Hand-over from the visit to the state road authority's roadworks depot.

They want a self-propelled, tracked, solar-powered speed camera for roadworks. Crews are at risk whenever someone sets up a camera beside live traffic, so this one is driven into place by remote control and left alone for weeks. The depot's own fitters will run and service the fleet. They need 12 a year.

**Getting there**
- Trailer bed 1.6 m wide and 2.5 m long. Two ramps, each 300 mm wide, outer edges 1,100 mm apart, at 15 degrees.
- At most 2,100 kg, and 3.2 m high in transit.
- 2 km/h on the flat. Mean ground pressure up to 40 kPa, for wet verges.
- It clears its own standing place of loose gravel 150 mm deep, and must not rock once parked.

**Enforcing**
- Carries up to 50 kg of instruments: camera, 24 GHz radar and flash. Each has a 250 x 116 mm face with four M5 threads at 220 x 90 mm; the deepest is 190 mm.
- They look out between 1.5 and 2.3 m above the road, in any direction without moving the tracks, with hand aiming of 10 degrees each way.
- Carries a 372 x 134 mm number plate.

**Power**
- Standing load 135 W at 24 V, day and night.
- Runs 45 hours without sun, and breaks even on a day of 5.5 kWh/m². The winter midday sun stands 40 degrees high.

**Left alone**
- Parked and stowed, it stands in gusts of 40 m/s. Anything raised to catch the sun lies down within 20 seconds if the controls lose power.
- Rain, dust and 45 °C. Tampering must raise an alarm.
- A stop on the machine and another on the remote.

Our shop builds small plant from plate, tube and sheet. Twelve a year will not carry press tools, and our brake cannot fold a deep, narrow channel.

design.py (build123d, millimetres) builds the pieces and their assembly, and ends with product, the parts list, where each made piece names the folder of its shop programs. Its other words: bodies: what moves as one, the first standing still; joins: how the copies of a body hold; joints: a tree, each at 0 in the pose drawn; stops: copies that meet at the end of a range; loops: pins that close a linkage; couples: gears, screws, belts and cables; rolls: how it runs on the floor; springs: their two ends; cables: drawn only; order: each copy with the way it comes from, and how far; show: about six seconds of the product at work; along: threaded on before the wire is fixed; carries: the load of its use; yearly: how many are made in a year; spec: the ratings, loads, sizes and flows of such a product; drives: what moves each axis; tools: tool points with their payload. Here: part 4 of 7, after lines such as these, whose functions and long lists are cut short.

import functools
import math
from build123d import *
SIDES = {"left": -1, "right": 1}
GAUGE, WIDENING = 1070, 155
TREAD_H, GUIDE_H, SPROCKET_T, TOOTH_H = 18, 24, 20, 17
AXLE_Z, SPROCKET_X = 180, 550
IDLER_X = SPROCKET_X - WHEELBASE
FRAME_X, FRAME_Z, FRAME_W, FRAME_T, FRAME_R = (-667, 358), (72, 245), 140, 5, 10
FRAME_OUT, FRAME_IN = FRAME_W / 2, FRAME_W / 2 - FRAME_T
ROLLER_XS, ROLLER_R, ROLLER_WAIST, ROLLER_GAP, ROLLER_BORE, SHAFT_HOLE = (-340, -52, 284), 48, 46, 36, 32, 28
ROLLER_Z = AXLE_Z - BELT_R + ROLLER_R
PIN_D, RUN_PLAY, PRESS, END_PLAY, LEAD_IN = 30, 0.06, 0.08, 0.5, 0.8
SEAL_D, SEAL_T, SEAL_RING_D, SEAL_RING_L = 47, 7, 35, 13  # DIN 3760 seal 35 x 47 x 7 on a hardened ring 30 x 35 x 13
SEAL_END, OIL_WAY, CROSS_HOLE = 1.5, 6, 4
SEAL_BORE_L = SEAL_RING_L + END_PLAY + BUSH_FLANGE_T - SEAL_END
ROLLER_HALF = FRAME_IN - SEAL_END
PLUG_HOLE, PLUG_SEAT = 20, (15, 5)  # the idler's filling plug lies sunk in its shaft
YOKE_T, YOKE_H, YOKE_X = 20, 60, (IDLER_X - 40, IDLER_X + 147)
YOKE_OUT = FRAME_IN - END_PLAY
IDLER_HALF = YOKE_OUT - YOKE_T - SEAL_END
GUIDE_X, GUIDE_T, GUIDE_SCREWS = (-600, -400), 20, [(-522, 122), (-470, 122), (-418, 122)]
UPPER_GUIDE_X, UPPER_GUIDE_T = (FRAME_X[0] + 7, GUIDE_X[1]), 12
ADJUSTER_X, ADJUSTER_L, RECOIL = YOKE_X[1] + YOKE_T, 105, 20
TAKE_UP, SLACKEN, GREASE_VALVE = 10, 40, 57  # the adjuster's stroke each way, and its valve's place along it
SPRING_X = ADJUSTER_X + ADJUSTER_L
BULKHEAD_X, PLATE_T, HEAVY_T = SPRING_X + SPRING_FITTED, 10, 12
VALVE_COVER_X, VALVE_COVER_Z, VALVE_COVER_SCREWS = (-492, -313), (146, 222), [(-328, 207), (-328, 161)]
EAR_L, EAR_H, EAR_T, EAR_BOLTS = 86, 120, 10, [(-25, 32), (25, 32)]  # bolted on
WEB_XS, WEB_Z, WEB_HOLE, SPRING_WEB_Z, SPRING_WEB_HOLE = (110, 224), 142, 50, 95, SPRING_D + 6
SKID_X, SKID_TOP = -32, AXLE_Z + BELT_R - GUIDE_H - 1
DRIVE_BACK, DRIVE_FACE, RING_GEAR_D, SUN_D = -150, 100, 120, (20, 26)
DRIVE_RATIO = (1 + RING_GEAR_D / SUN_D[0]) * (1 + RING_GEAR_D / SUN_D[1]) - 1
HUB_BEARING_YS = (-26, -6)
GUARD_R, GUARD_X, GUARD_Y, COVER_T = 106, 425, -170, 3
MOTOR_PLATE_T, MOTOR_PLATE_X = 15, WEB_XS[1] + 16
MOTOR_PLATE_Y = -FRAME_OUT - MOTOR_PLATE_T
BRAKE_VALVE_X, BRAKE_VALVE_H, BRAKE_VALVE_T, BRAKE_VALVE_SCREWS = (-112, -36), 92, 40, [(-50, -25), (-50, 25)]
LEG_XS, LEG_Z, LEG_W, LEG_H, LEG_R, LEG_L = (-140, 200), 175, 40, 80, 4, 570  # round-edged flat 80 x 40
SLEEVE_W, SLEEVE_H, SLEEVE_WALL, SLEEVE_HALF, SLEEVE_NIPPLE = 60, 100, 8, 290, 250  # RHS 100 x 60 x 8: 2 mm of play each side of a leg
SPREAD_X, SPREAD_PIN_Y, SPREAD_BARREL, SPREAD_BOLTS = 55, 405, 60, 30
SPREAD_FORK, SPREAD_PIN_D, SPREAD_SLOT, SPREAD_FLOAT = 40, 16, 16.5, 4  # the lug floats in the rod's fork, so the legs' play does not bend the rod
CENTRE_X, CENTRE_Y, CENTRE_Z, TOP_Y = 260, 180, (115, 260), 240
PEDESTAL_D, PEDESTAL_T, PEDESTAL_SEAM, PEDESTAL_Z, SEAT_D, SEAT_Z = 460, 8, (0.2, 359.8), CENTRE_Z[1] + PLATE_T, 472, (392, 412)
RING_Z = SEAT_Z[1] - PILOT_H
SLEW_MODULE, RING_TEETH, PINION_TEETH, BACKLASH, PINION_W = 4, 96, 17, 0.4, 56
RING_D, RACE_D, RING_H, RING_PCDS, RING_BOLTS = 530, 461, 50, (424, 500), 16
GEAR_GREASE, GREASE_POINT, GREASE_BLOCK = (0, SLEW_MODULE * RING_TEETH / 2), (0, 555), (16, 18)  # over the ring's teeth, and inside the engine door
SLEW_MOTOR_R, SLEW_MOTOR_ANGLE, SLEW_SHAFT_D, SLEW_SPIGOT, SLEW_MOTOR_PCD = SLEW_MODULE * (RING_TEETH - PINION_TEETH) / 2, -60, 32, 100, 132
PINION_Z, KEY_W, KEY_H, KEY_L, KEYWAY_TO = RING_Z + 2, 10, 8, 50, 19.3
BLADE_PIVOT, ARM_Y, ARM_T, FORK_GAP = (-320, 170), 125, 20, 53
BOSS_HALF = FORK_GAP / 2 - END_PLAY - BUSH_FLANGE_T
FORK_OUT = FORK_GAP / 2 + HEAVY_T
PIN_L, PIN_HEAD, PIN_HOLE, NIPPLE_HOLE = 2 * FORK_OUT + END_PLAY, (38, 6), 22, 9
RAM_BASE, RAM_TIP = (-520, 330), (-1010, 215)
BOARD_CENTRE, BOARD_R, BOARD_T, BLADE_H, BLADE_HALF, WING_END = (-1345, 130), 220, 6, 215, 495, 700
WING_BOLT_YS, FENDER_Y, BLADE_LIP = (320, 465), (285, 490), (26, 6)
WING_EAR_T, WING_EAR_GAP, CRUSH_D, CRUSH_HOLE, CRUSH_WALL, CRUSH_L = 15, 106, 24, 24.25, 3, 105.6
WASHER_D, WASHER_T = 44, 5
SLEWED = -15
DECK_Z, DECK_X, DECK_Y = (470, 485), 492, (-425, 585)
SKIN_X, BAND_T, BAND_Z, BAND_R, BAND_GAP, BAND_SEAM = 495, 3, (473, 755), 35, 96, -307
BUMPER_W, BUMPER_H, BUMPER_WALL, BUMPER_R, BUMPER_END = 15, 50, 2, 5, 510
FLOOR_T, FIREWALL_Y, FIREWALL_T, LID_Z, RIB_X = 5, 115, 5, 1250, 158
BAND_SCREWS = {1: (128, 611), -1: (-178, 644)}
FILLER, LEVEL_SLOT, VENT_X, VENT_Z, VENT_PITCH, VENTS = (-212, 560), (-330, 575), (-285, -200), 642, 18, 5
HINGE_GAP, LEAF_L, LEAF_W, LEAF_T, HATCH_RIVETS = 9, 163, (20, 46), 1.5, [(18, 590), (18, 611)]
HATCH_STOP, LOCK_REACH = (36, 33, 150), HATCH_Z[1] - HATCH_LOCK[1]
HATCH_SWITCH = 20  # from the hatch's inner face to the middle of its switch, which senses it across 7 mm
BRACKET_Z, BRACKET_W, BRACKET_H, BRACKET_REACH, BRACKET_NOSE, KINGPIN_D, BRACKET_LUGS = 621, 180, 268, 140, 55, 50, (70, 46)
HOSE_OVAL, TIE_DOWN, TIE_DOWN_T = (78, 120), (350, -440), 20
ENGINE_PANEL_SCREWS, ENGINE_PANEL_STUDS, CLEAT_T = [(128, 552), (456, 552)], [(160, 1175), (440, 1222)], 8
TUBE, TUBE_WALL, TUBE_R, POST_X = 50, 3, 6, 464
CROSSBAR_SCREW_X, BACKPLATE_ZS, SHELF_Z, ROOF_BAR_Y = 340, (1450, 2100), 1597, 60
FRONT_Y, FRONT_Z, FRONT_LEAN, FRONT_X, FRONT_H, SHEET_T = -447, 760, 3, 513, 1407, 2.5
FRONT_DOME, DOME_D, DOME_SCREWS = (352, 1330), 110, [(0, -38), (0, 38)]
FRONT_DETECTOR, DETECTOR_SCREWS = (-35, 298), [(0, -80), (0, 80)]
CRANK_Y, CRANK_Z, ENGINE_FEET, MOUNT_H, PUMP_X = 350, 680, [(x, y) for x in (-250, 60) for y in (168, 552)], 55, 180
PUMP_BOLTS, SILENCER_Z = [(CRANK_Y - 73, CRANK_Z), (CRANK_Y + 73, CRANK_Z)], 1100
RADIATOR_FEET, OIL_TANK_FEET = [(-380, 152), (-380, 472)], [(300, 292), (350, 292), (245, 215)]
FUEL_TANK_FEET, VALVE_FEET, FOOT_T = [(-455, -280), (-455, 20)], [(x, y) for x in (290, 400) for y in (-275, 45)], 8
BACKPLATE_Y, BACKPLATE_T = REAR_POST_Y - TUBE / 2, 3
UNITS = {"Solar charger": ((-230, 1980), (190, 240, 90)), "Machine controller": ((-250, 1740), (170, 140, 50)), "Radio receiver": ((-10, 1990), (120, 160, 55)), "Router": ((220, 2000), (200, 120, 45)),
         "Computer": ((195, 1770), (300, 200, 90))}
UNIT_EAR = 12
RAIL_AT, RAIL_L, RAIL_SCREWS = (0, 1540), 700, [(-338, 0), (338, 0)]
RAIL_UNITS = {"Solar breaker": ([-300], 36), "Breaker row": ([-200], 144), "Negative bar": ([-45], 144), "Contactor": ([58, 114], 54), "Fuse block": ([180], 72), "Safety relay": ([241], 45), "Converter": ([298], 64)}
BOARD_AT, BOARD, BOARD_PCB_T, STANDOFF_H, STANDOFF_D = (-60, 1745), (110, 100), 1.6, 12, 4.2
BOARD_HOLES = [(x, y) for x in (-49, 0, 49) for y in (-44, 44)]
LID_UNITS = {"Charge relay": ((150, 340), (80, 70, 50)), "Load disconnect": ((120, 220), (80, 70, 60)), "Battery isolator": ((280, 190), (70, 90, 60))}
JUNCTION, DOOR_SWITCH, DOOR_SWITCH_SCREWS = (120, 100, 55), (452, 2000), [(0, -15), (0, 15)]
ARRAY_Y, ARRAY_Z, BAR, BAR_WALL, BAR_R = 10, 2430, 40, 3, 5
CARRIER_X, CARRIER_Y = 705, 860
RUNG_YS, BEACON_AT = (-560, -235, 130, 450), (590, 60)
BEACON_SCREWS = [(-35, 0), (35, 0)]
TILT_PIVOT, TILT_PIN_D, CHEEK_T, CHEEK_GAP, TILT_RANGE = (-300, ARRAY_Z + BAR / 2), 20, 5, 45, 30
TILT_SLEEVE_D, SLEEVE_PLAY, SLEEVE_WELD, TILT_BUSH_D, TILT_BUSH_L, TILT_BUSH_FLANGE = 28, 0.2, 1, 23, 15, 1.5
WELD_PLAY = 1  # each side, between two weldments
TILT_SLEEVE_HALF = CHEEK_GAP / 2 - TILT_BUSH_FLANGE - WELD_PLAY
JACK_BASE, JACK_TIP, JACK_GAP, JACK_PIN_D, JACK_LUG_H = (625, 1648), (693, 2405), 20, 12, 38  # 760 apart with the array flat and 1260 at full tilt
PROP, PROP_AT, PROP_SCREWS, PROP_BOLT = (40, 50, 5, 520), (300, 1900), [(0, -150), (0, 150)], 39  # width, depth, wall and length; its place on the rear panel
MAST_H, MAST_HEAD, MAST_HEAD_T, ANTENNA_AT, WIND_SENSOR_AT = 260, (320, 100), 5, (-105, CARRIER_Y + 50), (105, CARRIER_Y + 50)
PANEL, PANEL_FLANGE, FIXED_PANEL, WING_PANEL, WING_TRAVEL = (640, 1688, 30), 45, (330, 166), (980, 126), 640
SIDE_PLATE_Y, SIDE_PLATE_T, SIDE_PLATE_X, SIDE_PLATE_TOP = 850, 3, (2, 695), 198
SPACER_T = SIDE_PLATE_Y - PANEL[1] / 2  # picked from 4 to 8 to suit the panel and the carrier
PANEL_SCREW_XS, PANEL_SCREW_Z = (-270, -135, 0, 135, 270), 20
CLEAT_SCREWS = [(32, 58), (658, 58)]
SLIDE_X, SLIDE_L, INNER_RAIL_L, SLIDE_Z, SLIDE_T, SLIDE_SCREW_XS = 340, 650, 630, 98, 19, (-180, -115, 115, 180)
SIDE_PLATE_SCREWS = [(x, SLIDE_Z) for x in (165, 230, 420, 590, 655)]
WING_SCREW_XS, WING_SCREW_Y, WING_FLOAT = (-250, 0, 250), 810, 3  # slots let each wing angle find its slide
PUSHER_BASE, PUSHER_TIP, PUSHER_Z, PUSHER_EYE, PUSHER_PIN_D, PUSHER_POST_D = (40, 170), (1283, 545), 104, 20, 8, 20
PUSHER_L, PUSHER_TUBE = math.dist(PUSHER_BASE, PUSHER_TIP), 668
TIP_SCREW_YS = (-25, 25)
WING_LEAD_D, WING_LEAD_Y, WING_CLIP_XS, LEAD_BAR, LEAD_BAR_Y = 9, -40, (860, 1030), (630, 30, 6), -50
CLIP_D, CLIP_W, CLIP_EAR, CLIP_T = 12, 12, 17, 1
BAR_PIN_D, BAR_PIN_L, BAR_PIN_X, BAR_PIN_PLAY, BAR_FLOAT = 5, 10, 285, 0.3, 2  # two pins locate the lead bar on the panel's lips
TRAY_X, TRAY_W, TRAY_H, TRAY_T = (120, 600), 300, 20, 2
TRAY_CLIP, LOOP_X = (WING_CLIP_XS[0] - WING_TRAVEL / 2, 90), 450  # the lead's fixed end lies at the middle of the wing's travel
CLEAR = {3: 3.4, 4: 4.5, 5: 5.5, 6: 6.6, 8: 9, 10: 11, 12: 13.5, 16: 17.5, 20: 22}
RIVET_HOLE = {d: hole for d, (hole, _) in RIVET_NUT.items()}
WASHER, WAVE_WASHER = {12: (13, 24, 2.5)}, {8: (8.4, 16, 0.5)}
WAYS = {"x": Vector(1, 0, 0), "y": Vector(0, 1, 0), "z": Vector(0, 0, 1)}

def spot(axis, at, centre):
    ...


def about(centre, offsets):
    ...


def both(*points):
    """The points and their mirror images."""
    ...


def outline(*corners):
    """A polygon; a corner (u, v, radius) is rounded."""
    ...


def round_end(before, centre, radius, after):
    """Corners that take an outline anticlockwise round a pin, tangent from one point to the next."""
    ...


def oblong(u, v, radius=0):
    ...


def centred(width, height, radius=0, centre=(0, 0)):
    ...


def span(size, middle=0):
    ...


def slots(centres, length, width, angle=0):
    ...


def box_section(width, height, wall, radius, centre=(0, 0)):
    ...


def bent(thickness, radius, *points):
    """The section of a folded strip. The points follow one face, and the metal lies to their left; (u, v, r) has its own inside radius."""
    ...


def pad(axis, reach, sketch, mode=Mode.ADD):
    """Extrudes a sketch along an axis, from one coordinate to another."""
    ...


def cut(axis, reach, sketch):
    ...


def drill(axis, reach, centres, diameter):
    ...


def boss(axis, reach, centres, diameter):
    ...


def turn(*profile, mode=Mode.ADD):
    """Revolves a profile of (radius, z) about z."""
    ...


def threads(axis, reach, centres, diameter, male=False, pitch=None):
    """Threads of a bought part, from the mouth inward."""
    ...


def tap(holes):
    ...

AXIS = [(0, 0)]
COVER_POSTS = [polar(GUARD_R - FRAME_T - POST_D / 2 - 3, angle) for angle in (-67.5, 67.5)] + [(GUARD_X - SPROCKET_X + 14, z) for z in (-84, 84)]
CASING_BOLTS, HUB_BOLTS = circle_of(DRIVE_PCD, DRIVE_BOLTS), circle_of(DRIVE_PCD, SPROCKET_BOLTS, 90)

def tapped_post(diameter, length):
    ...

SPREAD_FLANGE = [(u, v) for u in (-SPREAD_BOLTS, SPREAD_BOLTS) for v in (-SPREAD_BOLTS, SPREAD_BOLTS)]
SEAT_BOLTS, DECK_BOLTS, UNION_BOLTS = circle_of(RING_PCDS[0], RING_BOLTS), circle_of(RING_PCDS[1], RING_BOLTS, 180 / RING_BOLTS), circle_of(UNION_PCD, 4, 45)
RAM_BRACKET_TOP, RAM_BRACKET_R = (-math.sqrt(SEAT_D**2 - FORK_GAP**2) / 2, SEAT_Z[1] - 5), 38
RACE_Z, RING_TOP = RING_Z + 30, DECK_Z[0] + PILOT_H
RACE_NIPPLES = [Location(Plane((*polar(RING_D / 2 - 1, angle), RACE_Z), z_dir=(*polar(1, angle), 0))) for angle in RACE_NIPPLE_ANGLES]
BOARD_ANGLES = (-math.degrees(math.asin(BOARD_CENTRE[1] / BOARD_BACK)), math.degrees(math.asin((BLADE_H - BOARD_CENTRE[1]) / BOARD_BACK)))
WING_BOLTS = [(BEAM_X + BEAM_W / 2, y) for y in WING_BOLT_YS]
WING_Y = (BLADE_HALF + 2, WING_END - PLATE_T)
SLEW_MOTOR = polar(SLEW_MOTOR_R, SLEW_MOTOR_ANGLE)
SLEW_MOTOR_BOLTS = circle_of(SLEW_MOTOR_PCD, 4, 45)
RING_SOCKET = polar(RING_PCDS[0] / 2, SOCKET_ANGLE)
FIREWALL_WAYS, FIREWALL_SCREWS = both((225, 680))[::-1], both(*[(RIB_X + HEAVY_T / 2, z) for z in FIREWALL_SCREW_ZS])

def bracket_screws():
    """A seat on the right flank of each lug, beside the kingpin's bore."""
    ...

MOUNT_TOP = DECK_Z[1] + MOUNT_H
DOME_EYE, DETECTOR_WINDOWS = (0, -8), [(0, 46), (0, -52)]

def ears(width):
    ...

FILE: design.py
def case(width, height, depth, fins=0):
    """A boxed unit with two mounting ears."""
    with BuildPart() as unit:
        pad("z", (0, depth), centred(width, height, 6))
        pad("z", (0, 3), centred(width + 4 * UNIT_EAR, 40, 5))
        drill("z", (0, 3), ears(width), CLEAR[5])
        for k in range(fins):
            cut("z", (depth - 12, depth), centred(6, height, 0, ((k - (fins - 1) / 2) * 14, 0)))
    return unit.part


def make_solar_charger():
    return case(*UNITS["Solar charger"][1], fins=11)


def make_machine_controller():
    return case(*UNITS["Machine controller"][1], fins=7)


def make_radio_receiver():
    return case(*UNITS["Radio receiver"][1])


def make_router():
    return case(*UNITS["Router"][1])


def make_computer():
    return case(*UNITS["Computer"][1], fins=19)


def make_junction_box():
    return case(*JUNCTION)


def knobbed_case(name, knob):
    size = LID_UNITS[name][1]
    with BuildPart() as unit:
        add(case(*size))
        boss("z", (size[2], size[2] + 10), AXIS, 0.8 * knob)
        pad("z", (size[2] + 10, size[2] + 10 + knob // 3), slots(AXIS, knob, knob / 4))
    return unit.part


def make_battery_isolator():
    return knobbed_case("Battery isolator", 56)


def make_load_disconnect():
    """Its knob overrides it, so that the engine can be started with the bank run down."""
    return knobbed_case("Load disconnect", 36)


def make_charge_relay():
    return case(*LID_UNITS["Charge relay"][1])


def make_din_rail():
    """EN 60715 top-hat rail, 35 x 7.5."""
    with BuildPart() as rail:
        pad("x", span(RAIL_L), bent(1, 0.5, (-17.5, 6.5), (-13.5, 6.5), (-13.5, 0), (13.5, 0), (13.5, 6.5), (17.5, 6.5)))
        drill("z", (0, 1), RAIL_SCREWS, CLEAR[5])
    return rail.part


def rail_module(name):
    width = RAIL_UNITS[name][1]
    half = [(17.5, 7.5), (17.5, 6.5), (15.5, 6.5), (15.5, 3), (45, 3), (45, 50), (22, 50), (22, 72)]
    with BuildPart() as module:
        pad("x", span(width), outline(*half, *[(-y, z) for y, z in half[::-1]]))
        drill("z", (42, 50), [((k + 0.5) * 18 - width // 18 * 9, y) for k in range(width // 18) for y in (-34, 34)], 7)
    return module.part


def make_breaker_row():
    return rail_module("Breaker row")


def make_solar_breaker():
    return rail_module("Solar breaker")


def make_negative_bar():
    return rail_module("Negative bar")


def make_contactor():
    return rail_module("Contactor")


def make_fuse_block():
    return rail_module("Fuse block")


def make_safety_relay():
    return rail_module("Safety relay")


def make_converter():
    return rail_module("Converter")


BACKPLATE_SCREWS = both(*[(CROSSBAR_SCREW_X, z) for z in BACKPLATE_ZS])


def make_backplate():
    """Its face is z = 0, with y up."""
    reach = (-BACKPLATE_T, 0)
    with BuildPart() as plate:
        pad("z", reach, oblong(span(2 * CROSSBAR_SCREW_X + 80), (BACKPLATE_ZS[0] - 20, BACKPLATE_ZS[1] + 20), 10))
        drill("z", reach, BACKPLATE_SCREWS, CLEAR[6])
        drill("z", reach, [hole for at, size in UNITS.values() for hole in about(at, ears(size[0]))] + about(RAIL_AT, RAIL_SCREWS), RIVET_HOLE[5])
        drill("z", reach, about(BOARD_AT, BOARD_HOLES), STANDOFF_D)
    return plate.part


def make_relay_board():
    with BuildPart() as board:
        pad("z", (0, BOARD_PCB_T), centred(*BOARD))
        drill("z", (0, BOARD_PCB_T), BOARD_HOLES, 3.2)
    return board.part


# ---------------------------------------------------------------- solar array
PIVOT_Y, LEVER_PIN = TILT_PIVOT[0] - ARRAY_Y, (JACK_TIP[0] - ARRAY_Y, JACK_TIP[1] - ARRAY_Z)
EDGE_RUNNER_X = CARRIER_X - BAR / 2
RUNG_X, SHORT_RUNG_X = (BAR / 2, POST_X - BAR / 2), (POST_X + BAR / 2, CARRIER_X - BAR)
SEAT_T, ANGLE_T, TIP_T = 6, 3, 12
PUSHER_POST_TOP = PUSHER_Z - PUSHER_EYE / 2
PANEL_END_SCREWS = [(x, PANEL_SCREW_Z) for x in PANEL_SCREW_XS]
TIP_X = PUSHER_TIP[0] - WING_PANEL[0]
LEAD_BAR_Z, LEAD_BAR_SCREWS, LEAD_BAR_PINS = WING_PANEL[1] - LEAD_BAR[2], both((TIP_X, LEAD_BAR_Y)), both((BAR_PIN_X, LEAD_BAR_Y))
WING_CLIP_SCREWS = [(x - WING_PANEL[0], WING_LEAD_Y - CLIP_EAR) for x in WING_CLIP_XS]
TRAY_Z, TRAY_CLIP_SCREW = BAR + TRAY_T, (TRAY_CLIP[0], TRAY_CLIP[1] + CLIP_EAR)


def carrier_tube(axis, reach):
    pad(axis, reach, box_section(BAR, BAR, BAR_WALL, BAR_R, (0, BAR / 2)))


def make_end_bar():
    with BuildPart() as bar:
        carrier_tube("x", span(2 * CARRIER_X))
    return bar.part


def make_edge_runner():
    with BuildPart() as runner:
        carrier_tube("y", span(2 * (CARRIER_Y - BAR)))
    return runner.part


def make_centre_runner():
    with BuildPart() as runner:
        add(make_edge_runner())
        drill("z", (BAR / 2, BAR), [(0, x) for x, _ in ears(JUNCTION[0])], RIVET_HOLE[5])
    return runner.part


def make_pivot_runner():
    with BuildPart() as runner:
        add(make_edge_runner())
        drill("x", span(BAR), [(PIVOT_Y, BAR / 2)], TILT_SLEEVE_D)
    return runner.part


def make_rung():
    with BuildPart() as rung:
        carrier_tube("x", RUNG_X)
    return rung.part


def make_short_rung():
    with BuildPart() as rung:
        carrier_tube("x", SHORT_RUNG_X)
        drill("z", (0, BAR / 2), about((BEACON_AT[0], 0), BEACON_SCREWS), RIVET_HOLE[5])
    return rung.part


def make_pivot_sleeve():
    """The welds lie in its chamfers; its ends are then faced flush with the runner, and it is reamed."""
    r, seat, half, weld = (TILT_SLEEVE_D - SLEEVE_PLAY) / 2, TILT_BUSH_D / 2, TILT_SLEEVE_HALF, SLEEVE_WELD
    with BuildPart() as sleeve:
        turn((seat + 0.5, -half), (r - weld, -half), (r, weld - half), (r, half - weld), (r - weld, half), (seat + 0.5, half), (seat, half - 0.5), (seat, 0.5 - half))
    return sleeve.part


def make_polymer_bush():
    with BuildPart() as bush:
        turn((TILT_PIN_D / 2, -TILT_BUSH_L), ((TILT_BUSH_D + PRESS) / 2, -TILT_BUSH_L), ((TILT_BUSH_D + PRESS) / 2, 0), (15, 0), (15, TILT_BUSH_FLANGE), (TILT_PIN_D / 2, TILT_BUSH_FLANGE))
    return bush.part


def make_tilt_lever():
    """Under the centre runner, a metre behind the pivot."""
    front, rear = span(80, LEVER_PIN[0])
    with BuildPart() as lever:
        pad("x", span(PLATE_T), outline(*round_end((front, 0), LEVER_PIN, 18, (rear, 0))))
        drill("x", span(PLATE_T), [LEVER_PIN], JACK_PIN_D)
    return lever.part


def make_mast():
    """Behind the rear end bar; it holds the antenna and the wind sensor above the panels."""
    with BuildPart() as mast:
        pad("z", (0, MAST_H), box_section(BAR, BAR, BAR_WALL, BAR_R, (0, CARRIER_Y + BAR / 2)))
    return mast.part


def make_mast_head():
    reach = (MAST_H, MAST_H + MAST_HEAD_T)
    with BuildPart() as head:
        pad("z", reach, oblong(span(MAST_HEAD[0]), (CARRIER_Y - 4, CARRIER_Y + MAST_HEAD[1]), 20))
        drill("z", reach, [ANTENNA_AT, WIND_SENSOR_AT], CLEAR[12])
    return head.part


def make_plate_cleat():
    with BuildPart() as cleat:
        pad("y", span(CLEAT_T), oblong(span(2 * SIDE_PLATE_X[1]), (BAR, SLIDE_Z - 25)))
        drill("y", span(CLEAT_T), both(*CLEAT_SCREWS), 8)
    return cleat.part


def make_pusher_seat():
    with BuildPart() as seat:
        pad("z", (BAR, BAR + SEAT_T), centred(2 * PUSHER_BASE[0] + 40, 50, 6))
    return seat.part


def make_pusher_post():
    return tapped_post(PUSHER_POST_D, PUSHER_POST_TOP - BAR - SEAT_T)


def make_side_plate():
    (inner, outer), reach = SIDE_PLATE_X, span(SIDE_PLATE_T)
    with BuildPart() as plate:
        pad("y", reach, outline((inner, BAR), (outer, BAR), (outer, SIDE_PLATE_TOP - 38), (outer - 50, SIDE_PLATE_TOP), (inner, SIDE_PLATE_TOP)))
        drill("y", reach, about(FIXED_PANEL, PANEL_END_SCREWS) + SIDE_PLATE_SCREWS, CLEAR[6])
        drill("y", reach, CLEAT_SCREWS, CLEAR[8])
    return plate.part


def make_panel_spacer():
    with BuildPart() as spacer:
        pad("y", span(SPACER_T), centred(PANEL_SCREW_XS[-1] * 2 + 40, 20, 3, (0, PANEL_SCREW_Z)))
        drill("y", span(SPACER_T), PANEL_END_SCREWS, CLEAR[6])
    return spacer.part


def make_wing_angle():
    """Under a wing's end; it carries the slide's inner rail."""
    y, top = SIDE_PLATE_Y - SLIDE_T, WING_PANEL[1]
    with BuildPart() as angle:
        pad("x", span(INNER_RAIL_L), bent(ANGLE_T, 4, (y, SLIDE_Z - 24), (y, top), (y - 38, top)))
        drill("y", (y - ANGLE_T, y), [(x, SLIDE_Z) for x in SLIDE_SCREW_XS], CLEAR[6])
        cut("z", (top - ANGLE_T, top), slots([(x, WING_SCREW_Y) for x in WING_SCREW_XS], CLEAR[6] + 2 * WING_FLOAT, CLEAR[6], 90))
    return angle.part


def make_tip_block():
    with BuildPart() as block:
        pad("z", (-TIP_T, 0), centred(30, 2 * TIP_SCREW_YS[1] + 26, 8))
        drill("z", (-TIP_T, 0), [(0, y) for y in TIP_SCREW_YS], CLEAR[6])
        drill("z", (-TIP_T, 0), AXIS, 6)
    return block.part


def make_lead_bar():
    """Under a wing, from lip to lip; the wing's lead is clipped along it. One end is slotted."""
    reach = (LEAD_BAR_Z, WING_PANEL[1])
    with BuildPart() as bar:
        pad("z", reach, centred(*LEAD_BAR[:2], 5, (0, LEAD_BAR_Y)))
        drill("z", reach, LEAD_BAR_SCREWS[:1], CLEAR[6])
        cut("z", reach, slots(LEAD_BAR_SCREWS[1:], CLEAR[6] + 2 * BAR_FLOAT, CLEAR[6]))
        drill("z", reach, LEAD_BAR_PINS, BAR_PIN_D)
        drill("z", reach, WING_CLIP_SCREWS, 4)
    return bar.part


def make_spring_pin():
    """Coiled, at its fitted size."""
    r, end = BAR_PIN_D / 2, BAR_PIN_L
    with BuildPart() as pin:
        turn((r - 1, 0), (r - 0.4, 0), (r, 1), (r, end - 1), (r - 0.4, end), (r - 1, end))
    return pin.part


def make_lead_tray():
    """On the carrier, between the wing's actuators. The lead's loop rolls on it as the wing slides, and rain runs out at its ends."""
    left, right = span(TRAY_W)
    with BuildPart() as tray:
        pad("x", TRAY_X, bent(TRAY_T, TRAY_T, (left, BAR + TRAY_H), (left, BAR), (right, BAR), (right, BAR + TRAY_H)))
        drill("z", (BAR, TRAY_Z), [TRAY_CLIP_SCREW], RIVET_HOLE[4])
    return tray.part


def make_lead_clip():
    """A lined P-clip with its screw on z; the lead runs along x."""
    eye = [(-CLIP_EAR, CLIP_D / 2)]
    with BuildPart() as clip:
        pad("z", (0, CLIP_T), oblong(span(CLIP_W), (-CLIP_EAR, CLIP_W / 2)))
        boss("x", span(CLIP_W), eye, CLIP_D)
        drill("x", span(CLIP_W), eye, WING_LEAD_D)
        drill("z", (0, CLIP_T), AXIS, CLEAR[4])
    return clip.part


PANEL_WALL, PANEL_LIP, PANEL_JOINT, PANEL_SEAL, PANEL_BOX = 10, 4, 2, 2.4, (240, 0)
LIP_NUTS = [(x, side * y) for side in (-1, 1) for x, y in [(u, WING_SCREW_Y) for u in WING_SCREW_XS] + [(TIP_X, PUSHER_TIP[1] + v) for v in TIP_SCREW_YS]] + LEAD_BAR_SCREWS
PANEL_THREADS = threads("z", (0, 9), LIP_NUTS, 6) + [hole for side in (-1, 1) for hole in threads("y", (side * PANEL[1] / 2, side * (PANEL[1] / 2 - PANEL_WALL)), PANEL_END_SCREWS, 6)]


def panel_inside(inset):
    return centred(PANEL[0] - 2 * inset, PANEL[1] - 2 * inset)


def make_panel_frame():
    """With its rivet nuts and one stiffening rib."""
    with BuildPart() as frame:
        pad("z", (0, PANEL[2]), panel_inside(0) - panel_inside(PANEL_WALL))
        pad("z", (0, PANEL_LIP), panel_inside(0) - panel_inside(PANEL_FLANGE))
        pad("z", (0, 22), centred(PANEL[0], 30, 0, (0, -150)))
        boss("z", (0, 9), LIP_NUTS, RIVET_HOLE[6])
        tap(PANEL_THREADS)
        drill("z", (0, PANEL_LIP), LEAD_BAR_PINS[:1], BAR_PIN_D + BAR_PIN_PLAY)
        cut("z", (0, PANEL_LIP), slots(LEAD_BAR_PINS[1:], BAR_PIN_D + 2 * BAR_FLOAT, BAR_PIN_D + BAR_PIN_PLAY))
    return frame.part


def make_panel_laminate():
    """Backsheet; the cells' seams show through."""
    with BuildPart() as laminate:
        pad("z", (24, 26), panel_inside(PANEL_WALL))
        for k in (-1, 0, 1):
            cut("z", (24, 24.5), centred(3, PANEL[1], 0, (k * 155, 0)))
        for k in range(-4, 5):
            cut("z", (24, 24.5), centred(PANEL[0], 3, 0, (0, k * 165)))
    return laminate.part


def make_panel_glass():
    with BuildPart() as glass:
        pad("z", (26, 29), panel_inside(PANEL_WALL + PANEL_JOINT))
    return glass.part


def make_panel_seal():
    """At its free width; the glass squeezes it against the frame."""
    with BuildPart() as seal:
        pad("z", (26, PANEL[2]), panel_inside(PANEL_WALL) - panel_inside(PANEL_WALL + PANEL_SEAL))
    return seal.part


def make_panel_box():
    with BuildPart() as box:
        pad("z", (4, 24), centred(56, 110, 5, PANEL_BOX))
    return box.part


# Three-part telescopic slide along x; y = 0 is the face on the side plate, and the rails stack toward -y.
SLIDE_HOLES = [(x, 0) for x in SLIDE_SCREW_XS]
OUTER_RAIL_THREADS, INNER_RAIL_THREADS = threads("y", (0, -3), [(x - SLIDE_X, 0) for x, _ in SIDE_PLATE_SCREWS], 6), threads("y", (-SLIDE_T, 9 - SLIDE_T), SLIDE_HOLES, 6)
STOP_PEG = (10 - SLIDE_L / 2, 18 - SLIDE_L / 2)


def rail(*half, length=SLIDE_L):
    pad("x", span(length), outline(*[(-y, z) for y, z in half], *[(-y, -z) for y, z in half[::-1]]))


def slide_stop(reach, z, travel=0):
    """A peg, or the slot in which one runs."""
    for side in (-1, 1):
        pad("y", reach, oblong((STOP_PEG[0], STOP_PEG[1] + travel), span(5.4 if travel else 5, side * z)), Mode.SUBTRACT if travel else Mode.ADD)


def make_outer_rail():
    with BuildPart() as outer:
        rail((0, 22.5), (12, 22.5), (12, 16.5), (9, 16.5), (9, 19.5), (3, 19.5))
        slide_stop((-3, 0), 13, WING_TRAVEL / 2)
        tap(OUTER_RAIL_THREADS)
    return outer.part


def make_middle_rail():
    with BuildPart() as middle:
        rail((3.2, 19.4), (8.8, 19.4), (8.8, 16.3), (17, 16.3), (17, 9), (12, 9), (12, 12), (6, 12))
        slide_stop((-3.2, -0.5), 13)
        slide_stop((-6, -3.2), 5, WING_TRAVEL / 2)
    return middle.part


def make_inner_rail():
    with BuildPart() as inner:
        rail((6.2, 11.9), (11.8, 11.9), (11.8, 8.8), (17.2, 8.8), (17.2, 16), (SLIDE_T, 16), length=INNER_RAIL_L)
        slide_stop((-6.2, -3.5), 5)
        tap(INNER_RAIL_THREADS)
    return inner.part


def actuator_eye(at, width, pin):
    boss("y", span(width), [(0, at)], 2.4 * pin)
    drill("y", span(width), [(0, at)], pin)


def make_pusher_body():
    """Wing actuator, along z from its base pin, with the motor under the tube."""
    with BuildPart() as pusher:
        turn((0, 20), (16, 20), (16, PUSHER_TUBE), (9.55, PUSHER_TUBE), (9.55, 40), (0, 40))
        pad("z", (0, 22), centred(14, PUSHER_EYE - 0.4))
        pad("z", (20, 48), slots([(0, -17)], 72, 38, 90))
        boss("z", (48, 150), [(0, -34)], 36)
        actuator_eye(0, PUSHER_EYE - 0.4, PUSHER_PIN_D)
    return pusher.part


def make_pusher_rod():
    with BuildPart() as rod:
        boss("z", (PUSHER_TUBE - 30, PUSHER_L), AXIS, 19)
        actuator_eye(PUSHER_L, PUSHER_EYE - 0.4, PUSHER_PIN_D)
    return rod.part


JACK_L, JACK_TUBE, JACK_EYE = math.dist(JACK_BASE, JACK_TIP), 715, JACK_GAP - 2 * WELD_PLAY

def make_jack_body():
    """Electro-hydraulic tilt actuator, along z from its base pin: pump motor and driver on one side of the tube, accumulator and hold valve on the other.
    The valve has its own supply in the control lead. It is open without current, and the accumulator then draws the rod in."""
    with BuildPart() as jack:
        turn((0, 32), (25, 32), (25, JACK_TUBE), (14.05, JACK_TUBE), (14.05, 110), (0, 110))
        pad("z", (0, 34), centred(24, JACK_EYE))
        pad("z", (32, 100), slots(AXIS, 216, 76, 90))
        boss("z", (100, 260), [(0, 70)], 72)
        revolve(Plane.YZ * outline((-70, 100), (-36, 100), (-36, 440, 30), (-70, 440)), Axis((0, -70, 0), UP))
        boss("y", (-150, -100), [(0, 66)], 36)
        actuator_eye(0, JACK_EYE, JACK_PIN_D)
    return jack.part


def make_jack_rod():
    with BuildPart() as rod:
        boss("z", (120, JACK_L - 36), AXIS, 28)
        pad("z", (JACK_L - 36, JACK_L), centred(20, JACK_EYE))
        actuator_eye(JACK_L, JACK_EYE, JACK_PIN_D)
    return rod.part


def make_array_prop():
    """Tube with one narrow side sawn off. With the array fully raised it goes over the jack's rod, between the tube's end and the tilt lever, and its bolt passes behind the rod."""
    width, depth, wall, length = PROP
    with BuildPart() as prop:
        pad("z", span(length), bent(wall, wall, (-width / 2, depth), (-width / 2, 0), (width / 2, 0), (width / 2, depth)))
        drill("y", (0, wall), PROP_SCREWS, CLEAR[6])
        drill("x", span(width), [(PROP_BOLT, 0)], CLEAR[8])
    return prop.part


# ---------------------------------------------------------------- where each copy stands, what holds it, and the order of assembly
PLACES, BODIES, JOINS = {}, {"centre frame": []}, []
JOINTS, COUPLES, LOOPS, STOPS, SPRINGS, DRIVES = [], [], [], [], [], []
UP, DOWN, HERE = (0, 0, 1), (0, 0, -1), [Location()]


def facing(axis, sense, at, centres=AXIS):
    """Places on a plane across an axis, each with its own z along that axis."""
    return [Location(Plane(spot(axis, at, c), x_dir=(0, 1, 0) if axis == "x" else (1, 0, 0), z_dir=WAYS[axis] * sense)) for c in centres]


def seen(frame, point):
    return [round(v, 3) for v in (frame * Pos(point)).position]


def heading(frame, way):
    return tuple(round(v, 6) + 0.0 for v in (frame * Pos(Vector(way).normalized())).position - frame.position)


def join(kind, copies, others):
    JOINS.extend([a, b, kind] for a in copies for b in others)


class Build:
    """A run of assembly steps in one frame. Copies go on its body, unless a step names another."""

    def __init__(self, body, frame=Location()):
        self.body, self.frame, self.steps = body, frame, []

    def copies(self, name, places, body=None):
        before = len(PLACES.setdefault(name, []))
        PLACES[name] += [self.frame * place for place in places]
        names = [f"{name}-{before + k + 1}" for k in range(len(places))]
        BODIES.setdefault(body or self.body, []).extend(names)
        return names

    def step(self, names, way, travel=None):
        """way: where it comes from, a list of moves from its place outward, or the word for a soft piece that is worked in."""
        if isinstance(way, str):
            how = {"in_place": way}
        elif isinstance(way, list):
            how = {"path": [[v * Vector(move).length for v in heading(self.frame, move)] for move in way]}
        else:
            how = {"from": heading(self.frame, way), "travel": travel} if way else {}
        self.steps.append({"put": names, **how})

    def put(self, name, places, way=None, travel=None, body=None, **joins):
        names = self.copies(name, places, body)
        self.step(names, way, travel)
        for kind, others in joins.items():
            join(kind, names, others)
        return names

    def fix(self, name, places, travel=40, body=None, after=(), **joins):
        """Screws, nuts and pins: each comes along its own axis, after any moves that bring it there."""
        ways = {}
        for place in places:
            ways.setdefault(tuple(heading(place, UP)), []).append(place)
        return [copy for way, group in ways.items() for copy in self.put(name, group, [Vector(way) * travel, *after] if after else way, travel, body, **joins)]

    def rivet_nuts(self, d, places, host):
        """Threads for a wall too thin to tap."""
        self.fix(f"Rivet nut M{d}", places, 20, crimp=host)

    def unit(self, place, way, travel, *parts):
        """The parts of one bought unit: a name, or (name, body), or (name, body, its place in the unit)."""
        parts = [(part, None) if isinstance(part, str) else part for part in parts]
        names = [self.copies(part[0], [place * part[2] if len(part) > 2 else place], part[1])[0] for part in parts]
        self.step(names, way, travel)
        return names

    def take(self, name, group, way=None, travel=None):
        self.steps.append({"group": name, "steps": group.steps})
        self.step([f"@{name}"], way, travel)

    def joint(self, name, kind, moves, at, axis, on=None, **words):
        JOINTS.append({"name": name, "type": kind, "on": on or self.body, "moves": moves, "at": seen(self.frame, at), "axis": heading(self.frame, axis), **words})

    def stops(self, joint, travel, between):
        STOPS.extend({"joint": joint, "at": end, "between": between} for end in travel)


def bushed(build, centre, half, host):
    """Presses a bush into each end of a boss that lies along y."""
    x, y, z = centre
    for side in (-1, 1):
        build.fix("Bush", facing("y", side, y + side * half, [(x, z)]), press=host)


def sealed(build, x, z, half, wheel, body):
    """The bushes, seals and seal rings of a roller or idler. The rings are set on the shaft with retaining compound, and grease goes in through the shaft."""
    bushed(build, (x, 0, z), half - SEAL_BORE_L, wheel)
    for end in (-1, 1):
        build.fix("Shaft seal", facing("y", end, end * half, [(x, z)]), press=wheel)
    return [build.fix("Seal ring", facing("y", end, end * (half + SEAL_END - SEAL_RING_L), [(x, z)]), body=body)[0] for end in (-1, 1)]


def track_unit(hand):
    """One track frame with its rollers, idler, tensioner, final drive and belt."""
    side, body = SIDES[hand], f"{hand} track"
    unit = Build(body, Pos(0, side * GAUGE / 2, 0))
    outboard, inboard = (0, side, 0), (0, -side, 0)

    def at(y, x=0, z=0):
        return [Pos(x, side * y, z)]

    frame = unit.put(f"{hand.title()} track frame", HERE)
    for y in (1, -1):
        unit.put("Upper guide", at(y * (FRAME_IN - FRAME_R - UPPER_GUIDE_T / 2)), DOWN, 200, weld=frame)
    wall = unit.put("Inner wall", at(FRAME_T / 2 - FRAME_OUT), inboard, 50, weld=frame)
    bulkhead = unit.put("Spring bulkhead", at(0, BULKHEAD_X), DOWN, 200, weld=frame + wall)
    unit.put("Frame web", [Pos(x, 0, 0) for x in WEB_XS], DOWN, 200, weld=frame + wall)
    unit.put("Spring web", at(0, min(side * x for x in LEG_XS)), DOWN, 200, weld=frame + wall)
    unit.put("Frame end", [Pos(FRAME_X[1] + PLATE_T / 2, 0, 0) * Rot(0, 0, 90 - 90 * side)], (1, 0, 0), 50, weld=frame + wall)
    unit.put("Belt skid", at(0, SKID_X, FRAME_Z[1]), UP, 50, weld=frame)
    plate = unit.put("Motor plate", at(MOTOR_PLATE_Y + MOTOR_PLATE_T / 2, SPROCKET_X, AXLE_Z), inboard, 50, weld=wall)
    posts = about((SPROCKET_X, AXLE_Z), COVER_POSTS)
    unit.fix("Cover post", facing("y", -side, side * MOTOR_PLATE_Y, posts), weld=plate)
    unit.put("Motor guard", at((MOTOR_PLATE_Y + GUARD_Y) / 2, SPROCKET_X, AXLE_Z), inboard, 120, weld=plate)
    doubler = unit.put("Leg plate", [Pos(0, -side * (FRAME_OUT + HEAVY_T / 2), 0) * Rot(0, 0, 90 - 90 * side)], inboard, 50, weld=wall)
    unit.put("Spreader lug", [Pos(side * SPREAD_X, side * (SPREAD_PIN_Y - GAUGE / 2), LEG_Z) * Rot(0, 0, 90 - 90 * side)], inboard, 50, weld=doubler)
    unit.put("Track leg", [at(-FRAME_OUT - LEG_L / 2, side * x, LEG_Z)[0] for x in LEG_XS], inboard, 120, weld=doubler)
    for y in (-1, 1):
        unit.put("Lower guide", at(y * (FRAME_IN - GUIDE_T / 2)), DOWN, 120)
        unit.fix("Button screw M8x20", facing("y", y * side, y * side * FRAME_OUT, GUIDE_SCREWS))

    idler = Build(f"{hand} idler", unit.frame)
    axle = facing("y", side, 0, [(IDLER_X, AXLE_Z)])
    wheel = idler.put("Idler wheel", axle)
    rings = sealed(idler, IDLER_X, AXLE_Z, IDLER_HALF, idler.put("Idler hub", axle, outboard, 80, weld=wheel), f"{hand} yoke")
    yoke = Build(f"{hand} yoke", unit.frame)
    back = yoke.put("Yoke plate", at(0, ADJUSTER_X, AXLE_Z))
    for y in (-1, 1):
        yoke.put("Yoke bar", at(y * (YOKE_OUT - YOKE_T / 2), IDLER_X, AXLE_Z), (-1, 0, 0), 50, weld=back)
    yoke.take(f"{hand} idler", idler, (-1, 0, 0), 250)
    yoke.put("Idler shaft", axle, outboard, 150, glue=rings)
    yoke.fix("Button screw M8x10", facing("y", side, side * (YOKE_OUT - END_PLAY - PLUG_SEAT[1]), [(IDLER_X, AXLE_Z)]), 20)
    yoke.fix("Set screw M8x20", facing("x", -1, IDLER_X - (PIN_D - RUN_PLAY) / 2 - 20, both((YOKE_OUT - YOKE_T / 2, AXLE_Z))))
    barrel, axis = f"{hand} adjuster", (IDLER_X, 0, AXLE_Z)
    adjuster = yoke.unit(Location(Plane((ADJUSTER_X, 0, AXLE_Z), x_dir=outboard, z_dir=(1, 0, 0))), (1, 0, 0), 50, ("Track adjuster", barrel), "Adjuster rod")
    spring = yoke.put("Recoil spring", facing("x", 1, SPRING_X, [(0, AXLE_Z)]), (1, 0, 0), 420, body)
    unit.take(f"{hand} tensioner", yoke, (-1, 0, 0), 800)
    nut = unit.fix("Lock nut M20", facing("x", 1, BULKHEAD_X + HEAVY_T, [(0, AXLE_Z)]), 90, barrel, [(0, 0, -150)])
    unit.joint(f"{hand} recoil", "slide", barrel, axis, (1, 0, 0), range=[0, RECOIL])
    unit.stops(f"{hand} recoil", [0], nut + bulkhead)
    unit.stops(f"{hand} recoil", [RECOIL], adjuster[:1] + bulkhead)
    unit.joint(f"{hand} belt tension", "slide", yoke.body, axis, (1, 0, 0), on=barrel, range=[-TAKE_UP, SLACKEN], holds_by=adjuster)
    unit.stops(f"{hand} belt tension", (-TAKE_UP, SLACKEN), adjuster)
    unit.joint(idler.body, "hinge", idler.body, axis, (0, 1, 0), on=yoke.body)
    SPRINGS.append({"copy": spring[0], "from": [barrel, seen(unit.frame, (SPRING_X, 0, AXLE_Z))], "to": [body, seen(unit.frame, (BULKHEAD_X, 0, AXLE_Z))]})
    unit.put("Valve cover", at(FRAME_OUT + COVER_T / 2), outboard, 30)
    unit.fix("Button screw M8x10", facing("y", side, side * (FRAME_OUT + COVER_T), VALVE_COVER_SCREWS))

    turning = [(idler.body, wheel)]
    for number, x in enumerate(ROLLER_XS, 1):
        roller, axle = Build(f"{hand} roller {number}", unit.frame), facing("y", side, 0, [(x, ROLLER_Z)])
        turning.append((roller.body, roller.put("Roller", axle)))
        rings = sealed(roller, x, ROLLER_Z, ROLLER_HALF, turning[-1][1], body)
        roller.put("Roller shaft", axle, outboard, 150, body, glue=rings)
        unit.take(roller.body, roller, DOWN, 120)
        unit.joint(roller.body, "hinge", roller.body, (x, 0, ROLLER_Z), (0, 1, 0))
    for y in (-1, 1):
        centres = [(x, ROLLER_Z) for x in ROLLER_XS]
        unit.fix("Washer M12", facing("y", y, y * FRAME_OUT, centres))
        unit.fix("Bolt M12x30", facing("y", y, y * (FRAME_OUT + WASHER[12][2]), centres))

    drive, hub, rotor, stage = facing("y", side, 0, [(SPROCKET_X, AXLE_Z)])[0], f"{hand} sprocket", f"{hand} motor", f"{hand} first stage"
    bearings = [(name, on, Pos(0, 0, y)) for y in HUB_BEARING_YS for name, on in (("Hub bearing inner", body), ("Hub bearing outer", hub))]
    parts = unit.unit(drive, outboard, 260, "Drive casing", ("Drive hub", hub), ("Drive rotor", rotor), ("Drive first stage", stage), "Drive second stage", "Drive brake", ("Face seal", body, Pos(0, 0, -43)), *bearings)
    join("press", parts[4:7] + parts[7::2], parts[:1])  # the second stage and the brake are splined to the casing
    join("press", parts[8::2], parts[1:2])
    unit.fix("Cap screw M10x30", [drive * place for place in facing("z", -1, MOTOR_PLATE_Y, CASING_BOLTS)])
    sprocket = unit.put("Sprocket", [drive], outboard, 140, hub)
    unit.fix("Cap screw M10x35", [drive * place for place in facing("z", 1, SPROCKET_T / 2, HUB_BOLTS)], 120, hub)
    unit.put("Lashing ear", facing("y", side, 0, [(FRAME_X[1] + PLATE_T, AXLE_Z)]), outboard, 140)
    unit.fix("Bolt M10x20", facing("x", -1, FRAME_X[1], [(side * y, AXLE_Z + z) for z, y in EAR_BOLTS]), 25, after=[(0, -side * EAR_BOLTS[0][1], 0), (0, 0, -250)])
    unit.put("Brake valve", [drive], inboard, 60)
    unit.fix("Cap screw M8x50", [drive * place for place in facing("z", -1, DRIVE_BACK - BRAKE_VALVE_T, BRAKE_VALVE_SCREWS)], 60)
    unit.put("Motor cover", at(GUARD_Y - COVER_T / 2, SPROCKET_X, AXLE_Z), inboard, 60)
    unit.fix("Button screw M6x12", facing("y", -side, side * (GUARD_Y - COVER_T), posts))
    belt = unit.put("Rubber track", HERE, "wound")  # endless, and levered on while the adjuster is slack
    for name in (hub, rotor, stage):
        unit.joint(name, "hinge", name, (SPROCKET_X, 0, AXLE_Z), (0, 1, 0))
    COUPLES.append({"follows": rotor, "drive": hub, "ratio": -DRIVE_RATIO, "between": [parts[2], parts[1]], "unit": True})
    COUPLES.append({"follows": stage, "drive": hub, "ratio": -RING_GEAR_D / SUN_D[1], "between": [parts[3], parts[1]], "unit": True})
    COUPLES.extend({"follows": name, "drive": hub, "between": copy + sprocket, "belt": belt[0]} for name, copy in turning)
    # 12 cm3 at 200 bar gives 38 N m, which is 1250 at the sprocket after losses of 15%; the peak is at 250 bar; 2.4 km/h at the belt
    DRIVES.append({"joint": hub, "by": [parts[0], parts[2]], "rated": 1250, "peak": 1550, "speed": 255, "brake": True})
    return unit


def blade_pin(build, centre, y, sense, body=None):
    """A pin through a fork whose middle is at y, with its head toward sense."""
    pin = build.fix("Blade pin", facing("y", sense, y + sense * FORK_OUT, [centre]), 82, body)
    build.fix("Grease nipple", facing("y", sense, y + sense * (FORK_OUT + PIN_HEAD[1]), [centre]), 15, body)
    far = y - sense * (FORK_OUT + END_PLAY)
    build.fix("End washer", facing("y", -sense, far, [centre]), 20, body)
    build.fix("Bolt M10x20", facing("y", -sense, far - sense * WASHER_T, [centre]), 25, body)
    return pin


def fork(y):
    return [Pos(0, y + side * (FORK_GAP + HEAVY_T) / 2, 0) for side in (-1, 1)]


def spreader_place(side):
    return Location(Plane((side * SPREAD_X, side * CENTRE_Y, LEG_Z), x_dir=(-side, 0, 0), z_dir=(0, side, 0)))


def blade():
    build = Build("blade")
    beam = build.put("Blade beam", HERE)
    top = Pos(BOARD_CENTRE[0], 0, BOARD_CENTRE[1]) * Rot(0, -BOARD_ANGLES[1], 0) * Pos(BOARD_R, 0, 0)
    bolts = {side: [(x, side * y) for x, y in WING_BOLTS] for side in SIDES.values()}
    build.fix("Crush sleeve", facing("z", -1, BOARD_CENTRE[1] + WING_EAR_GAP / 2, bolts[-1] + bolts[1]), 120, weld=beam)
    build.put("Blade lip", [top], UP, 40, weld=build.put("Mouldboard", HERE, (-1, 0, 0), 80, weld=beam))
    for place in fork(0):
        build.put("Ram lug", [place], UP, 150, weld=beam)
    webs, hubs = [], {}
    for side in SIDES.values():
        build.put("Blade fender", [Pos(0, side * sum(FENDER_Y) / 2, 0)], [(20, 0, 20), (150, 0, 0)], weld=beam)
        arm = Build("blade")  # each arm is bored by itself; a bar through both bosses holds them in line while the arms are welded to the beam and the brace
        web = arm.put("Blade arm", [Pos(0, side * ARM_Y, 0)])
        hubs[side] = arm.put("Arm boss", facing("y", 1, side * ARM_Y, [BLADE_PIVOT]), (0, 1, 0), 60, weld=web)
        build.take(f"blade arm {side}", arm, (1, 0, 0), 100)
        join("weld", web, beam)
        webs += web
    build.put("Blade brace", HERE, UP, 100, weld=webs)
    for side, hub in hubs.items():
        bushed(build, (BLADE_PIVOT[0], side * ARM_Y, BLADE_PIVOT[1]), BOSS_HALF, hub)
    for hand, side in SIDES.items():
        wing = Build("blade")
        board = wing.put("Wing board", [Pos(0, side * sum(WING_Y) / 2, 0)])
        wing.put("Wing end", [Pos(0, side * (WING_END - PLATE_T / 2), 0)], (0, side, 0), 50, weld=board)
        wing.put("Wing lip", [Pos(0, side * sum(WING_Y) / 2, 0) * top], UP, 40, weld=board)
        for z in span(WING_EAR_GAP + WING_EAR_T, BOARD_CENTRE[1]):
            wing.put("Wing ear", [Pos(0, 0, z) * Rot(90 - 90 * side, 0, 0)], (1, 0, 0), 120, weld=board)
        build.take(f"{hand} blade wing", wing, (0, side, 0), 250)
        under, over = span(WING_EAR_GAP + 2 * WING_EAR_T, BOARD_CENTRE[1])
        build.fix("Bolt M16x160", facing("z", 1, over, bolts[side]), 180)
        build.fix("Lock nut M16", facing("z", -1, under, bolts[side]))
    return build


def undercarriage():
    build = Build("centre frame")
    top = build.put("Centre top", HERE)
    sides = [build.put("Centre side", [Rot(0, 0, angle)], DOWN, 50, weld=top)[0] for angle in (0, 180)]
    sleeves = [half * Pos(x, 0, LEG_Z) for half in turned(0, 180) for x in LEG_XS]
    for sleeve in sleeves:
        build.put("Cross tube", [sleeve], (0, 1, 0), 2 * SLEEVE_HALF, weld=sides)
    build.put("Centre end", HERE, (1, 0, 0), 50, weld=top + sides)
    front = build.put("Centre end", [Rot(0, 0, 180)], (-1, 0, 0), 50, weld=top + sides)
    pedestal = build.put("Pedestal", HERE, UP, 50, weld=top)
    seat = build.put("Ring seat", HERE, UP, 50, weld=pedestal)
    for name, y, hosts in (("Ram bracket", 0, top + pedestal + seat), ("Blade lug", -ARM_Y, front), ("Blade lug", ARM_Y, front)):
        for place in fork(y):
            build.put(name, [place], (-1, 0, 0), 320, weld=hosts)
    edge = Vector(RAM_BRACKET_TOP) - Vector(RAM_BASE)
    slope = math.degrees(math.atan2(edge.Y, edge.X) - math.asin(RAM_BRACKET_R / edge.length))
    build.put("Bracket cap", [Pos(RAM_BRACKET_TOP[0], 0, RAM_BRACKET_TOP[1]) * Rot(0, -slope, 0)], UP, 40, weld=["Ram bracket-1", "Ram bracket-2"])

    build.fix("Grease nipple", [sleeve * Pos(0, SLEEVE_NIPPLE, SLEEVE_H / 2) for sleeve in sleeves], 20)
    build.take("blade", blade(), (-1, 0, 0), 320)
    for side in SIDES.values():
        blade_pin(build, BLADE_PIVOT, side * ARM_Y, -side)
    base, tip = (Vector(x, 0, z) for x, z in (RAM_BASE, RAM_TIP))
    above = Vector(0, 1, 0).cross(tip - base)
    ram = build.unit(Location(Plane(base, x_dir=above, z_dir=tip - base)), above, 250, ("Ram barrel", "ram barrel"), ("Ram rod", "ram rod"))
    blade_pin(build, RAM_BASE, 0, 1)
    blade_pin(build, RAM_TIP, 0, 1, "blade")
    build.joint("blade", "hinge", "blade", (BLADE_PIVOT[0], 0, BLADE_PIVOT[1]), (0, 1, 0), range=[-16, 17])
    build.joint("ram swing", "hinge", "ram barrel", base, (0, 1, 0))
    build.joint("ram stroke", "slide", "ram rod", base, tip - base, on="ram barrel")
    LOOPS.append({"between": ["ram rod", "blade"], "at": list(tip), "axis": [0, 1, 0]})
    # a 63 bore at 100 bar gives 31 kN on an arm of 0.2 m; its brake, like the spreaders', is a load-holding valve
    DRIVES.append({"joint": "blade", "by": ram, "rated": 6000, "peak": 9000, "speed": 6, "brake": True})

    for hand, side in SIDES.items():
        place, track = spreader_place(side), f"{hand} track"
        cylinder = build.unit(place, (0, side, 0), 350, "Spreader barrel", ("Spreader rod", track))
        build.fix("Cap screw M10x25", [place * p for p in facing("z", 1, HEAVY_T, SPREAD_FLANGE)])
        build.take(track, track_unit(hand), (0, side, 0), 650)
        pin = [(side * SPREAD_X, side * SPREAD_PIN_Y)]
        build.fix("Shoulder screw 16x40", facing("z", 1, LEG_Z + SPREAD_FORK / 2, pin), 70, track)
        build.fix("Lock nut M12", facing("z", -1, LEG_Z - SPREAD_FORK / 2, pin), body=track)
        build.joint(f"{hand} widening", "slide", track, (0, side * SLEEVE_HALF, LEG_Z), (0, side, 0), range=[-WIDENING, 0])
        build.stops(f"{hand} widening", (-WIDENING, 0), cylinder)
        DRIVES.append({"joint": f"{hand} widening", "by": cylinder, "rated": 15000, "peak": 22000, "speed": 30, "brake": True})

    build.unit(Location(), UP, 400, "Union body", ("Union stem", "upper body", UPPER))
    build.fix("Cap screw M10x25", facing("z", 1, PEDESTAL_Z + HEAVY_T, UNION_BOLTS), 160)
    build.unit(Location(), UP, 250, "Slewing ring inner", ("Slewing ring outer", "upper body", UPPER))
    build.fix("Cap screw M12x55", facing("z", 1, RING_Z + RING_H - 13, SEAT_BOLTS), 80)
    build.fix("Grease nipple", [UPPER * seat for seat in RACE_NIPPLES], 20, "upper body")
    build.joint("slew", "hinge", "upper body", (0, 0, RACE_Z), UP)
    return build


UPPER = Rot(0, 0, SLEWED)


def turned(*angles):
    return [Rot(0, 0, angle) for angle in angles]


def sideways(x):
    """A flat piece's two places, each side of the middle."""
    return [Pos(side * x, 0, 0) for side in (-1, 1)]


def fitting(build, place, screws, sheet, screw, *parts):
    """A bought unit on a sheet's face, screwed from behind; outdoors, its own gasket closes the holes."""
    build.unit(place, heading(place, UP), 40, *parts)
    build.fix(screw, [place * p for p in facing("z", -1, -sheet, screws)], 15)


def dome(build, place):
    fitting(build, place, DOME_SCREWS, SHEET_T, "Button screw M5x10", "Dome camera", ("Dome lens", None, Pos(DOME_EYE)))


def detector(build, place, sheet):
    fitting(build, place, DETECTOR_SCREWS, sheet, "Button screw M5x10", "Detector", *[("Detector lens", None, Pos(centre)) for centre in DETECTOR_WINDOWS])


def boxed(build, name, place, width, host, travel=60):
    """A boxed unit, screwed down by its ears."""
    build.rivet_nuts(5, [place * p for p in facing("z", 1, 0, ears(width))], host)
    build.put(name, [place], heading(place, UP), travel)
    build.fix("Button screw M5x12", [place * p for p in facing("z", 1, 3, ears(width))], 20)


def deck_weldment():
    build = Build("upper body", UPPER)
    deck = build.put("Deck", HERE)
    build.put("Tie down", [Pos(x, y, DECK_Z[0]) for x, y in both(TIE_DOWN)], DOWN, 40, weld=deck)
    wall = build.put("Front wall", HERE, UP, 40, weld=deck)
    bracket = facing("y", -1, DECK_Y[0], [(0, BRACKET_Z)])
    build.put("Boom bracket", bracket, (0, -1, 0), 40, weld=wall)
    build.put("Band pad", facing("y", -1, DECK_Y[0], [BAND_SCREWS[1]]), (0, -1, 0), 20, weld=wall)
    build.put("Deck rib", sideways(RIB_X + HEAVY_T / 2), UP, 300, weld=deck + wall)
    build.put("Panel cleat", sideways(DECK_X - CLEAT_T / 2), UP, 100, weld=deck)
    for side in SIDES.values():
        build.put("Side bumper", [Pos(side * (DECK_X + BUMPER_W / 2), 0, 0)], (side, 0, 0), 40, weld=deck)
    build.put("Tail guard", HERE, (0, 1, 0), 120, weld=deck)
    build.fix("Button screw M8x12", [bracket[0] * seat.location for seat in bracket_screws()], 20)
    return build


def firewall(build):
    wall = Build("upper body", UPPER)
    wall.put("Floor ledge", HERE, (0, -1, 0), 40, weld=wall.put("Firewall", HERE))
    wall.fix("Firewall grommet", facing("y", 1, FIREWALL_Y + FIREWALL_T, FIREWALL_WAYS), 20)
    build.take("firewall", wall, UP, 300)
    build.fix("Button screw M6x20", facing("y", 1, FIREWALL_Y + FIREWALL_T, FIREWALL_SCREWS))


def slew_drive(build):
    drive, pinion = Build("upper body", UPPER), "slew pinion"
    axis = Pos(*SLEW_MOTOR, PINION_Z) * Rot(0, 0, SLEW_MOTOR_ANGLE)
    motor = drive.unit(Location(), None, None, ("Slew motor", None, Pos(*SLEW_MOTOR, DECK_Z[1])), ("Slew motor shaft", pinion, axis))
    drive.put("Parallel key", [axis], heading(axis, (1, 0, 0)), 20, pinion)
    gear = drive.put("Slew pinion", [axis], DOWN, 60, pinion)
    drive.fix("End washer", [axis * Rot(180, 0, 0)], 20, pinion)
    drive.fix("Bolt M10x20", [axis * Rot(180, 0, 0) * Pos(0, 0, WASHER_T)], 30, pinion)
    build.take("slew drive", drive, UP, 400)
    build.fix("Cap screw M12x30", facing("z", 1, DECK_Z[1] + 16, about(SLEW_MOTOR, SLEW_MOTOR_BOLTS)))
    build.fix("Blanking plug", facing("z", 1, DECK_Z[1], [RING_SOCKET]), 20, press=["Deck-1"])
    build.fix("Grease elbow", facing("z", 1, DECK_Z[1], [GEAR_GREASE]), 20)
    build.fix("Grease block", facing("z", 1, DECK_Z[1], [GREASE_POINT]), 20)
    build.fix("Grease nipple", facing("z", 1, DECK_Z[1] + GREASE_BLOCK[1], [GREASE_POINT]), 20)
    build.joint(pinion, "hinge", pinion, (*SLEW_MOTOR, DECK_Z[1]), UP)
    COUPLES.append({"follows": pinion, "drive": "slew", "ratio": -RING_TEETH / PINION_TEETH, "between": [gear[0], "Slewing ring inner-1"]})
    # 200 cm3 at 130 bar gives 370 N m after losses, which is 2000 at the ring; the peak is at 165 bar
    DRIVES.append({"joint": "slew", "by": motor, "rated": 2000, "peak": 2500, "speed": 12, "brake": True})


def power_unit(build):
    build.fix("Engine mount", facing("z", 1, DECK_Z[1], ENGINE_FEET))
    engine = Build("upper body", UPPER)
    engine.put("Diesel engine", HERE)
    engine.put("Hydraulic pump", HERE, (1, 0, 0), 40)
    engine.fix("Washer M12", facing("x", 1, PUMP_X + 14, PUMP_BOLTS))
    engine.fix("Bolt M12x35", facing("x", 1, PUMP_X + 14 + WASHER[12][2], PUMP_BOLTS))
    for name, holes, way in (("Oil tank", OIL_TANK_FEET, UP), ("Fuel tank", FUEL_TANK_FEET, [(0, 13, 0), (0, 0, 45), (-400, 0, 0)]), ("Valve bank", VALVE_FEET, UP)):
        build.put(name, HERE, way, 800)
        build.fix("Bolt M8x20", facing("z", 1, DECK_Z[1] + FOOT_T, holes))
    build.take("engine", engine, UP, 800)
    build.fix("Bolt M10x25", facing("z", 1, MOUNT_TOP + PLATE_T, ENGINE_FEET), 720)
    radiator, *_ = build.unit(Location(), [(-30, 0, 0), (0, 0, 800)], None, "Radiator", "Oil cooler", "Fan shroud")
    build.fix("Bolt M8x20", facing("z", 1, DECK_Z[1] + FOOT_T, RADIATOR_FEET), 720)
    build.put("Duct seal", HERE, (-1, 0, 0), 120, glue=[radiator])
    build.fix("Fuel cap", facing("y", -1, DECK_Y[0] + 1, [FILLER]))


def hatch(build, name, frame, face, along, heights, hinge_zs, lock_at, cup_at, dish=0):
    """A flush hatch in a sheet that faces +x, with its hinges, stop, lock and finger cup."""
    body, axis = name.lower(), (face, along[1] + HINGE_GAP / 2)
    stop = build.put("Hatch stop", [Pos(face - BAND_T, along[0], sum(heights) / 2)], (-1, 0, 0), 30, weld=frame)
    hinges = [build.unit(Pos(*axis, z), (-1, 0, 0), 60, "Hatch hinge fixed", ("Hatch hinge leaf", body)) for z in hinge_zs]
    join("weld", [fixed for fixed, _ in hinges], frame)
    sheet = build.put(name, HERE, (1, 0, 0), 30, body, weld=[leaf for _, leaf in hinges])
    lock = facing("x", 1, face, [lock_at])[0]
    cam = build.unit(lock, (-1, 0, 0), 60, ("Cam lock", body), ("Lock cam", f"{body} lock"))
    build.fix("Lock bezel", [lock * Pos(0, 0, -dish)], 20, body)
    build.fix("Finger cup", facing("x", 1, face, [cup_at]), 30, body, snap=sheet)
    switch = facing("y", 1, along[0] + HATCH_STOP[0] / 2, [(face - BAND_T - HATCH_SWITCH, sum(heights) / 2)])[0]
    fitting(build, switch, DOOR_SWITCH_SCREWS, BAND_T, "Button screw M4x10", "Door switch")
    build.joint(body, "hinge", body, (*axis, hinge_zs[0]), UP, range=[0, 90], after={f"{body} lock": -90}, holds_by="hand")
    build.stops(body, [0], sheet + stop)
    build.joint(f"{body} lock", "hinge", f"{body} lock", lock.position, (1, 0, 0), on=body, range=[-90, 0], holds_by=cam)
    build.stops(f"{body} lock", (-90, 0), cam)
